Hand-over after the visit to the 150 mm wafer line

The customer moves small lots between its test room, its stores and an outside lab. It needs a foam-lined carrier box that holds a whole lot. A lot is eight product wafers and one monitor. Wafers are SEMI M1, 150 mm across and 0.675 mm thick, loaded with a vacuum pen or tweezers.

What they asked for:
- Any load from one wafer to nine, with no filler pieces to keep in stock.
- No wafer touches another wafer or anything hard, on its faces or its edge. With the box open, a full load stays below the rim.
- No loose play up and down in the closed box, yet no more than 12 N of clamping force.
- Whatever touches a wafer has a surface resistance of 10^4 to 10^11 ohms.
- Outside no more than 200 x 200 x 70 mm, for their shelves. Empty mass up to 400 g.
- In store, up to five loaded boxes stand on a sixth.
- The box opens by hand with no more than 30 N. It stays shut if a full one is turned over by mistake.
- Room dust stays out. An airtight seal is not needed, because boxes are bagged between uses.
- Transport at -20 to 60 °C. For shipping, the box is taped shut in a padded carton, so it need not survive a drop by itself.
- Staff check the shells for cracks and loose lining by eye, from outside. They change worn inner pieces at their own bench.

Volume is 10,000 boxes a year. This is a middle-priced product: cost counts, but a scratched wafer costs the customer more than the box.

It will be made by a foam converter that also packs plastic goods. There is money for two large tools at most, with no side actions, and the assembly bench has no room for anything that must cure.

**Design reasoning**

**What the load asks for**

A wafer of 150 x 0.675 mm weighs about 28 g, so nine weigh 250 g. The box itself comes to 335 g. Five loaded boxes then press with 5 x 0.585 x 9.81 = 29 N on the lowest lid, and I design for 30 N. That load must go round the wafers.

The harder problem is height. If the wafers lie on one another, going from one to nine changes the height by 8 x 0.675 = 5.4 mm, and whatever separates them adds its own scatter. Something has to follow all that and still press with less than 12 N.

**Flat stack, and what lies between the wafers**

A slotted rack at the common 4.76 mm pitch needs only 43 mm for nine wafers and would fit the shelf. But it holds each wafer by its edge in hard slots, which the brief rules out. I stack the wafers with a loose foam sheet between each two: eight sheets for nine wafers. All eight always travel in the box, and those not needed go on top.

The sheets are 4 mm thick. At 6 mm they would add 16 mm to a 60 mm box and miss the 70 mm limit. They are 151 mm square, so about 30 mm of each corner shows beyond the round wafer. Tweezers can take a sheet there without touching silicon.

Sheets and linings are dissipative cross-linked polyethylene foam (IXPE), closed-cell, about 50 kg/m3. Each wafer then has dissipative foam on both faces, and the whole stack comes to one potential.

**The pocket**

The pocket is 152.4 mm square. That leaves 1.2 mm a side round the wafer and 0.7 mm round the sheet, more than the 0.5 mm scatter of a die-cut edge.

For the walls I compare a cut-out frame with four strips. The middle of a frame is over three quarters of its area and becomes offcut, so I use strips: two of 168 mm, and two of 152.4 mm butted between them. Their inner faces are upright. Their backs follow the 1 degree draft of the shell, so they grow from 10.6 mm at the foot to 11.2 mm. I spend the spare shelf width here, on foam at the wafer edges.

The strip tops are bevelled at 20 degrees. The outer edge is level with the floor of the rebate, and the inner edge rises to 47.6 mm above the bench. The stack ends at 2.2 + 5 + 8 x 4 + 9 x 0.675 = 45.3 mm. That is 2.3 mm under the lining and 3.7 mm under the rim.

**Pressing on one wafer or nine**

A firm 5 mm pad in the lid cannot follow 5.4 mm of change. A soft foam of 3 kPa at 40% squeeze can, but over the whole wafer it would press with 0.003 x 17,670 = 53 N. So I use two small cushions of soft dissipative polyurethane, 60 x 15 mm and 15 mm high. Together they cover 1,800 mm2, which gives 5.4 N at 40%.

With the lid shut, their free faces stand at 37.8 mm. One wafer squeezes them by 2.1 mm and nine by 7.5 mm. I estimate 4 N and 6.3 N. They sit 108 mm apart, and their farthest corners are 68 mm from the centre, inside the edge of a centred wafer.

**A lid that lifts straight off**

A hinged lid would drag the cushions sideways across the top wafer, and a latch adds pieces. A plain loose lid fails too: it weighs little more than 1 N and the cushions push with 6.3 N. So the lid lifts straight off, and four small catches hold it.

The lid has a 5 mm lip that enters a 5.5 mm rebate in the base, with 0.3 mm of play a side. The lip ends 0.5 mm short of the rebate floor, so the shoulder lands on the rim first. The rim's flat land is 0.9 mm wide and about 710 mm long, so 30 N gives 0.05 MPa on average. The underside of the box above is flat almost out to the lid's skirt, which takes the load down into the walls. Chamfers of 0.5 mm on the lip and 0.3 mm on the rim, with the play, centre a lid set down 1 mm aside.

Each catch is a 6 mm wide rib in the middle of a side, where the wall is springy. It keeps the rim sprung by 0.5 mm, and a 0.25 mm bead on it drops into a groove. I estimate 3.7 N/mm for each catch. With a 40 degree flank and friction of 0.35 (19.3 degrees), the four hold 4 x 3.7 x 0.75 x tan 59.3° = 19 N. A full box then opens with 19 - 6.3 + 1.2 = 14 N, and one with nothing in it with about 20 N.

**Shells**

Ten thousand a year carries two injection moulds, and a vacuum-formed shell would not hold a joint with 0.3 mm of play. Walls are 2.5 mm in the base and 2.6 mm in the lid, with panels of 2.2 mm and 1 degree of draft. Both shells are clear.

The base is ABS. The lid is polycarbonate, which has the higher yield, because its lip is only 0.9 to 1.1 mm thick above the chamfer and carries the beads. Neither mould is to have side actions. In the lid, the inner core draws first, so the lip can spring inward and free its beads. Each gate is trimmed to the floor of a 5 x 0.4 mm dimple, clear of the faces that stand on each other.

**Foam and assembly**

Pads, sheets and lid strips are cut with steel-rule dies. One 172 mm square pad, 5 mm thick, serves both floor and lid. Wall strips and cushions are cut to length on a band knife from strip bought in section. The linings come with low-outgassing acrylic tape on their backs, so nothing has to cure.

The order is: floor pad, two long wall strips, two short ones between them. Then the lid gets its pad, two long and two short strips 3 mm thick inside the skirt, and the cushions. Last come the eight sheets, and the lid goes on.

**Check against the brief**

- One to nine wafers, no filler: met. All eight sheets stay in the box, and the stack ends at 39.9 to 45.3 mm, under the lining's edge at 47.6 mm.
- Loading: a vacuum pen reaches each wafer from above. Tweezers are to be tested, as their lower jaw must sink into the foam to get under a wafer; if it can't, sheets and floor pad need a notch there.
- No loose play: not met yet, and to be tested with a single wafer. If all ten foam layers are 0.2 mm too thin, the cushions only just touch the stack, and a cushion cut short or set with age leaves a gap. The cushions must be thicker and, as that adds to the clamping force, cover less of the wafer, so that they press with no more than the 9.4 N below. Both sizes have to be worked out from the cutting scatter and the set, and also for a box shut without wafers, where cushions 18 mm high would have to give way to the sheets by 4.4 mm.
- Nothing hard near a wafer, stack below the rim: met, with foam of 4 mm between wafers, 5 mm under them and over 10 mm at their edges. With nine foam layers each 0.2 mm too thick, the stack ends at 47.1 mm, still under the edge of the lining.
- Clamping up to 12 N: to be tested. I estimate 6.3 N, and 9.4 N with the thickest foam.
- Resistance: to be tested on each foam delivery. Foam classed as conductive lies below 10^4 ohms, so linings, sheets and cushions are ordered in a dissipative grade, from 10^4 to 10^11 ohms. The shells insulate, so charge drains only when an earthed person or tool touches the foam.
- Size up to 200 x 200 x 70 mm: met, 180 x 180 x 60 mm, and about 181 mm across the sprung catches.
- Mass up to 400 g: met, 335 g, of which the shells are about 265 g.
- Five boxes on top: met, at about 0.05 MPa on the rim, where ABS yields at about 40 MPa. Even if the lid's panel took all 30 N, spread over it, it would see only 0.31 x 30 / 2.2² = 1.9 MPa.
- Lid pull up to 30 N, and staying on upside down: to be tested. Upside down it needs 6.3 + 1.2 = 7.5 N, or 10.6 N with the thickest foam. A joint 0.27 mm looser, from warmth and mould shrinkage, leaves the catches only 4 x 3.7 x 0.48 x tan 59.3° = 12 N, so a full box must also be turned over at 60 °C. That sum leaves out that the sprung ABS rim relaxes with time and heat: the loss has to be worked out, and the catches made stiffer if less than 10.6 N remains.
- Dust: to be tested. The stepped joint is a labyrinth and no seal.
- -20 to 60 °C: to be tested. ABS and polycarbonate differ by about 25 millionths per kelvin, so 90 mm x 40 K moves the joint by 0.09 mm. Mould shrinkage 0.1% wrong in both shells can take another 0.18 mm. Together that is 0.27 mm. A play of 0.2 mm would be 0.07 mm short, so it is 0.3 mm a side, at the price of a lip 0.1 mm thinner. The lid's fit, the cushions' force and the tape's hold also need a test at both ends.
- Inspection by eye: met for shells and linings, which show through the clear walls. Not met for the cushions, which show only with the lid off: the lid pad needs windows behind them, or the customer must be asked whether a look inside will do. Changing inner pieces: sheets are loose and linings peel off; tape residue is to be tested.
- Two large tools, no curing: met, with two moulds and ready-made tape. No side actions: to be tested on the first mouldings, because of the grooves described below.
- Cost: not costed; moulds, mouldings and foam must be priced before release.

Weak spots remain. With nine wafers the open-cell cushions touch the top one, so the monitor belongs there, which the customer has still to agree to. Upside down, a jolt above 6.3 / 2.8 = 2.2 g pushes the stack into the cushions. The rim is 1.2 mm thick, and 0.95 mm at the grooves, so it needs care when open.

The grooves must also come off the core without a side action. Taller at their floor than at their mouth, they would give the bead more room, but the upper edge would hook on the core as the base strips off, and tear or hold the base there. So they are 0.8 mm tall at their floor and 1.4 mm at their mouth, with flanks at the bead's 40 degrees. Once the cavity has opened, the rim has to spring out by 0.25 mm, a third of the 0.5 + 0.25 = 0.75 mm that a bead asks for when the lid goes on. The first mouldings must show that it springs off.

**What the foam order waits for**

The model that follows still has the thin cushions. They must be put right before any foam is ordered. The tweezer test and the question of windows in the lid pad must be settled by then too, as either can change how sheets and pads are cut.

design.py (build123d, millimetres) builds the pieces and their assembly, and ends with product, the parts list, where each made piece names the folder of its shop programs. Its other words: bodies: what moves as one, the first standing still; joins: how the copies of a body hold; joints: a tree, each at 0 in the pose drawn; holds_by: the pair that keeps a setting, or hand, or load; order: each copy with the way it comes from, and how far; show: about six seconds of the product at work; carries: the load of its use; yearly: how many are made in a year; spec: the ratings, loads, sizes and flows of such a product.

FILE: design.py
"""Foam-lined carrier box for nine 150 mm wafers: clear base and lid, dissipative IXPE foam inside."""
from math import acos, cos, degrees, radians, sin, tan

from build123d import *


# Shells
BOX = 180
BASE_H = 49
SKIRT_H = 11
CORNER_R = 4.5
EDGE_R = 2
COVE_R = 0.6
WALL = 2.5
PANEL = 2.2  # floor of the base and top of the lid
DRAFT = 1
SLOPE = tan(radians(DRAFT))
DIMPLE_D, DIMPLE_H = 5, 0.4  # the sprue is trimmed to its floor, below the face that stands or is stacked on

# Stepped joint: the lid's lip enters a rebate, and its shoulder on the rim is the stop
RIM = 1.2
REBATE_H = 5.5
LIP_H = 5
LID_H = SKIRT_H + LIP_H
LIP_PLAY = 0.3  # a side: warmth and mould shrinkage can take 0.27
LIP_INSET = RIM + LIP_PLAY
ROOT_R = 0.3  # at the roots of rim and lip
LIP_LEAD, RIM_LEAD = 0.5, 0.3  # chamfers that centre a lid set down 1 aside

# A catch in the middle of each side, where the wall is springy: the four hold the lid with 19 N,
# so a full box opens with 14 N. For shipping it is taped and packed in a padded carton
CATCH_W, CATCH_GRIP = 6, 0.5  # a rib on the lip, which keeps the rim sprung out by this
BEAD, BEAD_LAND, BEAD_DROP = 0.25, 0.5, 2  # on the rib: height, crest, and depth under the rim
HOLD_ANGLE = 40  # of the bead's upper flank, from the pull
FLANK_H = BEAD / tan(radians(HOLD_ANGLE))
GROOVE_W, GROOVE_H = 8, 0.8  # takes the bead in the rebate; height at its floor, as it widens to let the core out

# Foam. Nine SEMI M1 wafers (150 x 0.675) and their sheets end 2.3 under the edge of the pocket
POCKET = 152.4  # 6 inches square
PAD, PAD_T = 172, 5  # thickness
FLOOR = PANEL + PAD_T
SHEET, SHEET_T, SHEETS = 151, 4, 8
DIE_R = 0.5
WALL_STRIP_T = BOX / 2 - WALL - REBATE_H * SLOPE - POCKET / 2
WALL_STRIP_H = BASE_H - REBATE_H - FLOOR
STRIP_BEVEL = 20  # their tops rise from the rebate, clear of the lip, to guard the top wafer
LONG_WALL_STRIP = 168  # its ends pass inside the lid strips
LID_STRIP_T, LID_STRIP_H = 3, 7.5  # they line the skirt, and clear the wall strips by 0.7
LONG_LID_STRIP = BOX - 2 * CORNER_R
SHORT_LID_STRIP = BOX - 2 * (WALL + LID_STRIP_T)  # butted between the long ones
# Two cushions of soft open-cell dissipative PU (3 kPa at 40%) take up part loads and the scatter of the
# sheets: one wafer squeezes them by 2.1 with 4 N, nine wafers by 7.5 with 6.3 N. If a jolt crushes them,
# they grip the top wafer harder, and its sheet stays in the pocket
CUSHION_L, CUSHION_T, CUSHION_PITCH = 60, 15, 108

LID_TILT, LID_HEADING, LID_ASIDE = 24.5, -58, -26
PILE_AT, PILE_STEP, PILE_TWIST = Vector(190, -35, 0), Vector(15.5, 9.5, SHEET_T), -0.3
CARRY_H = 60  # the hand lifts the lid by this, and carries the sheets at this height


def outline(inset=0):
    """Plan of the box at the joint, inset from its outside."""
    return RectangleRounded(BOX - 2 * inset, BOX - 2 * inset, CORNER_R - inset)


def level(shell, z):
    """The horizontal face of a shell at height z."""
    return shell.faces().filter_by(Plane.XY).sort_by(lambda face: abs(face.center().Z - z))[0]


def catch_plane(rim_z):
    """Section through a catch, with its origin on the face of the rebate, level with the top of the bead's crest."""
    return Plane((BOX / 2 - RIM - BEAD_DROP * SLOPE, 0, rim_z - BEAD_DROP), x_dir=(1, 0, 0), z_dir=(0, -1, 0))


def catch():
    """Rib on the lip: a lead-in ramp, the bead, and its holding flank."""
    crest, root, toe = CATCH_GRIP + BEAD, -2 * LIP_PLAY, BEAD_DROP - LIP_H + LIP_LEAD
    with BuildPart() as rib:
        with BuildSketch(catch_plane(LIP_H)):
            Polygon((root, toe), (crest, -BEAD_LAND), (crest, 0), (CATCH_GRIP, FLANK_H),
                    (CATCH_GRIP, BEAD_DROP), (root, BEAD_DROP), align=None)
        extrude(amount=CATCH_W / 2, both=True)
    return rib.part


def catch_groove():
    with BuildPart() as groove:
        with BuildSketch(catch_plane(BASE_H)):
            Polygon((-BEAD, 2 * FLANK_H), (-BEAD, -GROOVE_H - 2 * FLANK_H), (BEAD, -GROOVE_H), (BEAD, 0), align=None)
        extrude(amount=GROOVE_W / 2, both=True)
    return groove.part


def make_base():
    rim = Plane((0, 0, BASE_H), x_dir=(1, 0, 0), z_dir=(0, 0, -1))
    with BuildPart() as base:
        with BuildSketch(rim):
            outline()
        extrude(amount=BASE_H, taper=DRAFT)
        fillet(level(base, 0).edges(), EDGE_R)
        # Hollow
        with BuildSketch(rim):
            outline(WALL)
        extrude(amount=BASE_H - PANEL, taper=DRAFT, mode=Mode.SUBTRACT)
        fillet(level(base, PANEL).edges(), COVE_R)
        # Rebate, its chamfer and its grooves
        with BuildSketch(rim):
            outline(RIM)
        extrude(amount=REBATE_H, taper=DRAFT, mode=Mode.SUBTRACT)
        fillet(level(base, BASE_H - REBATE_H).outer_wire().edges(), ROOT_R)
        with BuildSketch(rim):
            outline(RIM - RIM_LEAD)
        extrude(amount=RIM, taper=45, mode=Mode.SUBTRACT)
        with PolarLocations(0, 4):
            add(catch_groove(), mode=Mode.SUBTRACT)
        Cylinder(DIMPLE_D / 2, 2 * DIMPLE_H, mode=Mode.SUBTRACT)  # gate dimple in the underside
    return base.part


def make_lid():
    shoulder = Plane.XY.offset(LIP_H)
    with BuildPart() as lid:
        with BuildSketch(shoulder):
            outline()
        extrude(amount=SKIRT_H, taper=DRAFT)
        fillet(level(lid, LID_H).edges(), EDGE_R)
        # Lip, its chamfer and its catches
        with BuildSketch(shoulder.rotated((180, 0, 0))):
            outline(LIP_INSET)
        extrude(amount=LIP_H - LIP_LEAD, taper=DRAFT)
        fillet(level(lid, LIP_H).inner_wires()[0].edges(), ROOT_R)
        extrude(level(lid, LIP_LEAD), LIP_LEAD, taper=45)
        with PolarLocations(0, 4):
            add(catch())
        # Hollow
        with BuildSketch():
            outline(WALL)
        extrude(amount=LID_H - PANEL, taper=DRAFT, mode=Mode.SUBTRACT)
        fillet(level(lid, LID_H - PANEL).edges(), COVE_R)
        with Locations((0, 0, LID_H)):
            Cylinder(DIMPLE_D / 2, 2 * DIMPLE_H, mode=Mode.SUBTRACT)  # gate dimple
    return lid.part


def foam_blank(length, width, thickness):
    with BuildPart() as blank:
        with BuildSketch():
            RectangleRounded(length, width, DIE_R)
        extrude(amount=thickness)
    return blank.part


def wall_strip(length):
    """Bevelled strip along x; it stands on z = 0, with the upright face of the pocket at y = 0."""
    foot = WALL_STRIP_T - WALL_STRIP_H * SLOPE
    edge = WALL_STRIP_H + WALL_STRIP_T * tan(radians(STRIP_BEVEL))
    with BuildPart() as strip:
        with BuildSketch(Plane.YZ):
            Polygon((0, 0), (foot, 0), (WALL_STRIP_T, WALL_STRIP_H), (0, edge), align=None)
        extrude(amount=length / 2, both=True)
    return strip.part


def make_pad():
    return foam_blank(PAD, PAD, PAD_T)


def make_long_wall_strip():
    return wall_strip(LONG_WALL_STRIP)


def make_short_wall_strip():
    return wall_strip(POCKET)


def make_long_lid_strip():
    return foam_blank(LONG_LID_STRIP, LID_STRIP_H, LID_STRIP_T)


def make_short_lid_strip():
    return foam_blank(SHORT_LID_STRIP, LID_STRIP_H, LID_STRIP_T)


def make_cushion():
    with BuildPart() as cushion:
        Box(CUSHION_L, CUSHION_T, CUSHION_T, align=(Align.CENTER, Align.CENTER, Align.MIN))
    return cushion.part


def make_separator_sheet():
    return foam_blank(SHEET, SHEET, SHEET_T)


def on_pad(side, pitch):
    """Place of one of two strips that face each other on the pad of an open shell."""
    return Rot(Z=side) * Pos(0, pitch / 2, FLOOR)


def on_skirt(side):
    """Place of a strip that stands on the pad of the upturned lid and lies on its drafted skirt."""
    wall = BOX / 2 - WALL - (LID_H - FLOOR) * SLOPE
    return on_pad(side, 2 * wall) * Rot(X=90 - DRAFT) * Pos(Y=LID_STRIP_H / 2)


def leaning_lid():
    tilt, heading = radians(LID_TILT), radians(LID_HEADING)
    corner = (BOX / 2 - CORNER_R) * (cos(heading) - sin(heading)) + CORNER_R
    reach = (BASE_H * cos(tilt) - (LID_H - FLOOR)) / sin(tilt)
    lip = BOX / 2 - LIP_INSET - LIP_H * SLOPE - LIP_LEAD
    return Rot(Z=LID_HEADING) * Pos(-corner - reach, LID_ASIDE) * Rot(Y=-LID_TILT) * Pos(X=lip)


def carry(body, start, end, lift, after):
    """Joint of a loose piece that a hand takes from start to end, and its moves: up, over, down."""
    a, b = Plane(start), Plane(end)
    pairs = [(a.x_dir, b.x_dir), (a.y_dir, b.y_dir), (a.z_dir, b.z_dir)]
    about = sum((u.cross(v) for u, v in pairs), Vector()).normalized()
    angle = acos((sum(u.dot(v) for u, v in pairs) - 1) / 2)
    rise = (b.origin - a.origin).dot(about) / about.Z
    chord = b.origin - a.origin - Vector(0, 0, rise)
    pivot = a.origin + chord / 2 + about.cross(chord) / (2 * tan(angle / 2))
    up, over, down = {f"{body}.slide": lift}, {f"{body}.turn": degrees(angle)}, {f"{body}.slide": rise}
    joint = {"name": body, "type": "turn-slide", "on": "base", "moves": body, "loose": True,
             "at": pivot, "axis": [0, 0, 1], "about": about, "after": after | up | (over if rise < 0 else {}),
             "range": {"slide": [min(rise, 0), lift], "turn": [0, degrees(angle)]}}
    return joint, (up, over, down)


lid_open, lid_shut = leaning_lid(), Pos(Z=BASE_H - LIP_H)
in_lid = lid_open * Pos(Z=LID_H) * Rot(X=180)
piled = [Pos(PILE_AT + PILE_STEP * i) * Rot(Z=PILE_TWIST * i) for i in range(SHEETS)]
packed = [Pos(Z=FLOOR + SHEET_T * i) * Rot(Z=90) for i in range(SHEETS)]

if __name__ == "__main__":
    pad, sheet = make_pad(), make_separator_sheet()
    assembly = Compound(children=[
        Location() * make_base(),  # Base-1
        Pos(Z=PANEL) * pad,  # Pad-1
        *[on_pad(side, POCKET) * make_long_wall_strip() for side in (0, 180)],  # Long wall strip
        *[on_pad(side, POCKET) * make_short_wall_strip() for side in (90, 270)],  # Short wall strip
        lid_open * make_lid(),  # Lid-1
        in_lid * Pos(Z=PANEL) * pad,  # Pad-2
        *[in_lid * on_skirt(side) * make_long_lid_strip() for side in (90, 270)],  # Long lid strip
        *[in_lid * on_skirt(side) * make_short_lid_strip() for side in (0, 180)],  # Short lid strip
        *[in_lid * on_pad(side, CUSHION_PITCH) * make_cushion() for side in (90, 270)],  # Cushion
        *[place * sheet for place in piled],  # Separator sheet
    ])

foam = ["Pad", "Long wall strip", "Short wall strip", "Long lid strip", "Short lid strip", "Cushion", "Separator sheet"]
base_lining = ["Pad-1", "Long wall strip-1", "Long wall strip-2", "Short wall strip-1", "Short wall strip-2"]
lid_lining = ["Pad-2", "Long lid strip-1", "Long lid strip-2", "Short lid strip-1", "Short lid strip-2"]
cushions = ["Cushion-1", "Cushion-2"]
sheets = {f"sheet {n}": [f"Separator sheet-{n}"] for n in range(1, SHEETS + 1)}
lid_joint, (lid_up, lid_over, lid_down) = carry("lid", lid_open, lid_shut, CARRY_H, {})
packing = [carry(body, start, end, CARRY_H - start.position.Z, lid_up)
           for body, start, end in zip(reversed(sheets), reversed(piled), packed)]

product = {
    "name": "Foam-lined multi-wafer carrier box",
    "yearly": 10000,
    "pieces": {
        "Base": {"folder": "base", "material": "ABS", "finish": "clear"},
        "Lid": {"folder": "lid", "material": "PC", "finish": "clear"},
        **{name: {"folder": name.lower().replace(" ", "_"), "material": "foam", "finish": "black foam"} for name in foam},
    },
    "bodies": {"base": ["Base-1", *base_lining], "lid": ["Lid-1", *lid_lining, *cushions], **sheets},
    # The glue is low-outgassing acrylic transfer tape, hidden on the backs of the linings
    "joins": [[copy, "Base-1", "glue"] for copy in base_lining] + [[copy, "Lid-1", "glue"] for copy in lid_lining]
             + [[copy, "Pad-2", "glue"] for copy in cushions],
    "joints": [lid_joint | {"holds_by": ["Lid-1", "Base-1"]}, *[joint for joint, _ in packing]],
    "order": [
        {"put": ["Base-1"]},
        *[{"put": [copy], "from": [0, 0, 1], "travel": CARRY_H} for copy in base_lining],
        {"group": "lid", "steps": [
            {"put": ["Lid-1"]},
            *[{"put": [copy], "from": Plane(in_lid).z_dir, "travel": LID_H} for copy in lid_lining + cushions],
        ]},
        *[{"put": copies, "from": [0, 0, 1], "travel": CARRY_H} for copies in sheets.values()],
        {"put": ["@lid"], "from": [0, 0, 1], "travel": CARRY_H},
    ],
    "show": [
        {"move": lid_up, "seconds": 0.5},
        *[{"move": move, "seconds": 0.2} for _, moves in packing for move in moves],
        {"move": lid_over, "seconds": 0.7},
        {"move": lid_down, "seconds": 0.7},
    ],
    "carries": [{"on": ["Pad-1"], "newtons": 3}],  # nine wafers and the sheets
    "spec": {"wafer": 150, "grams": 335, "range_c": [-20, 60],
             # The four wall strips enclose the square pocket, and the pad is its floor
             "mates": [["Pad-1", "wafer pocket 150", [0, 0, FLOOR], [0, 0, 1]]],
             # Five full boxes stand on the shut lid, which hands their weight to the rim
             "loads": [{"on": "Base-1", "newtons": 30, "way": [0, 0, -1]}]},
}
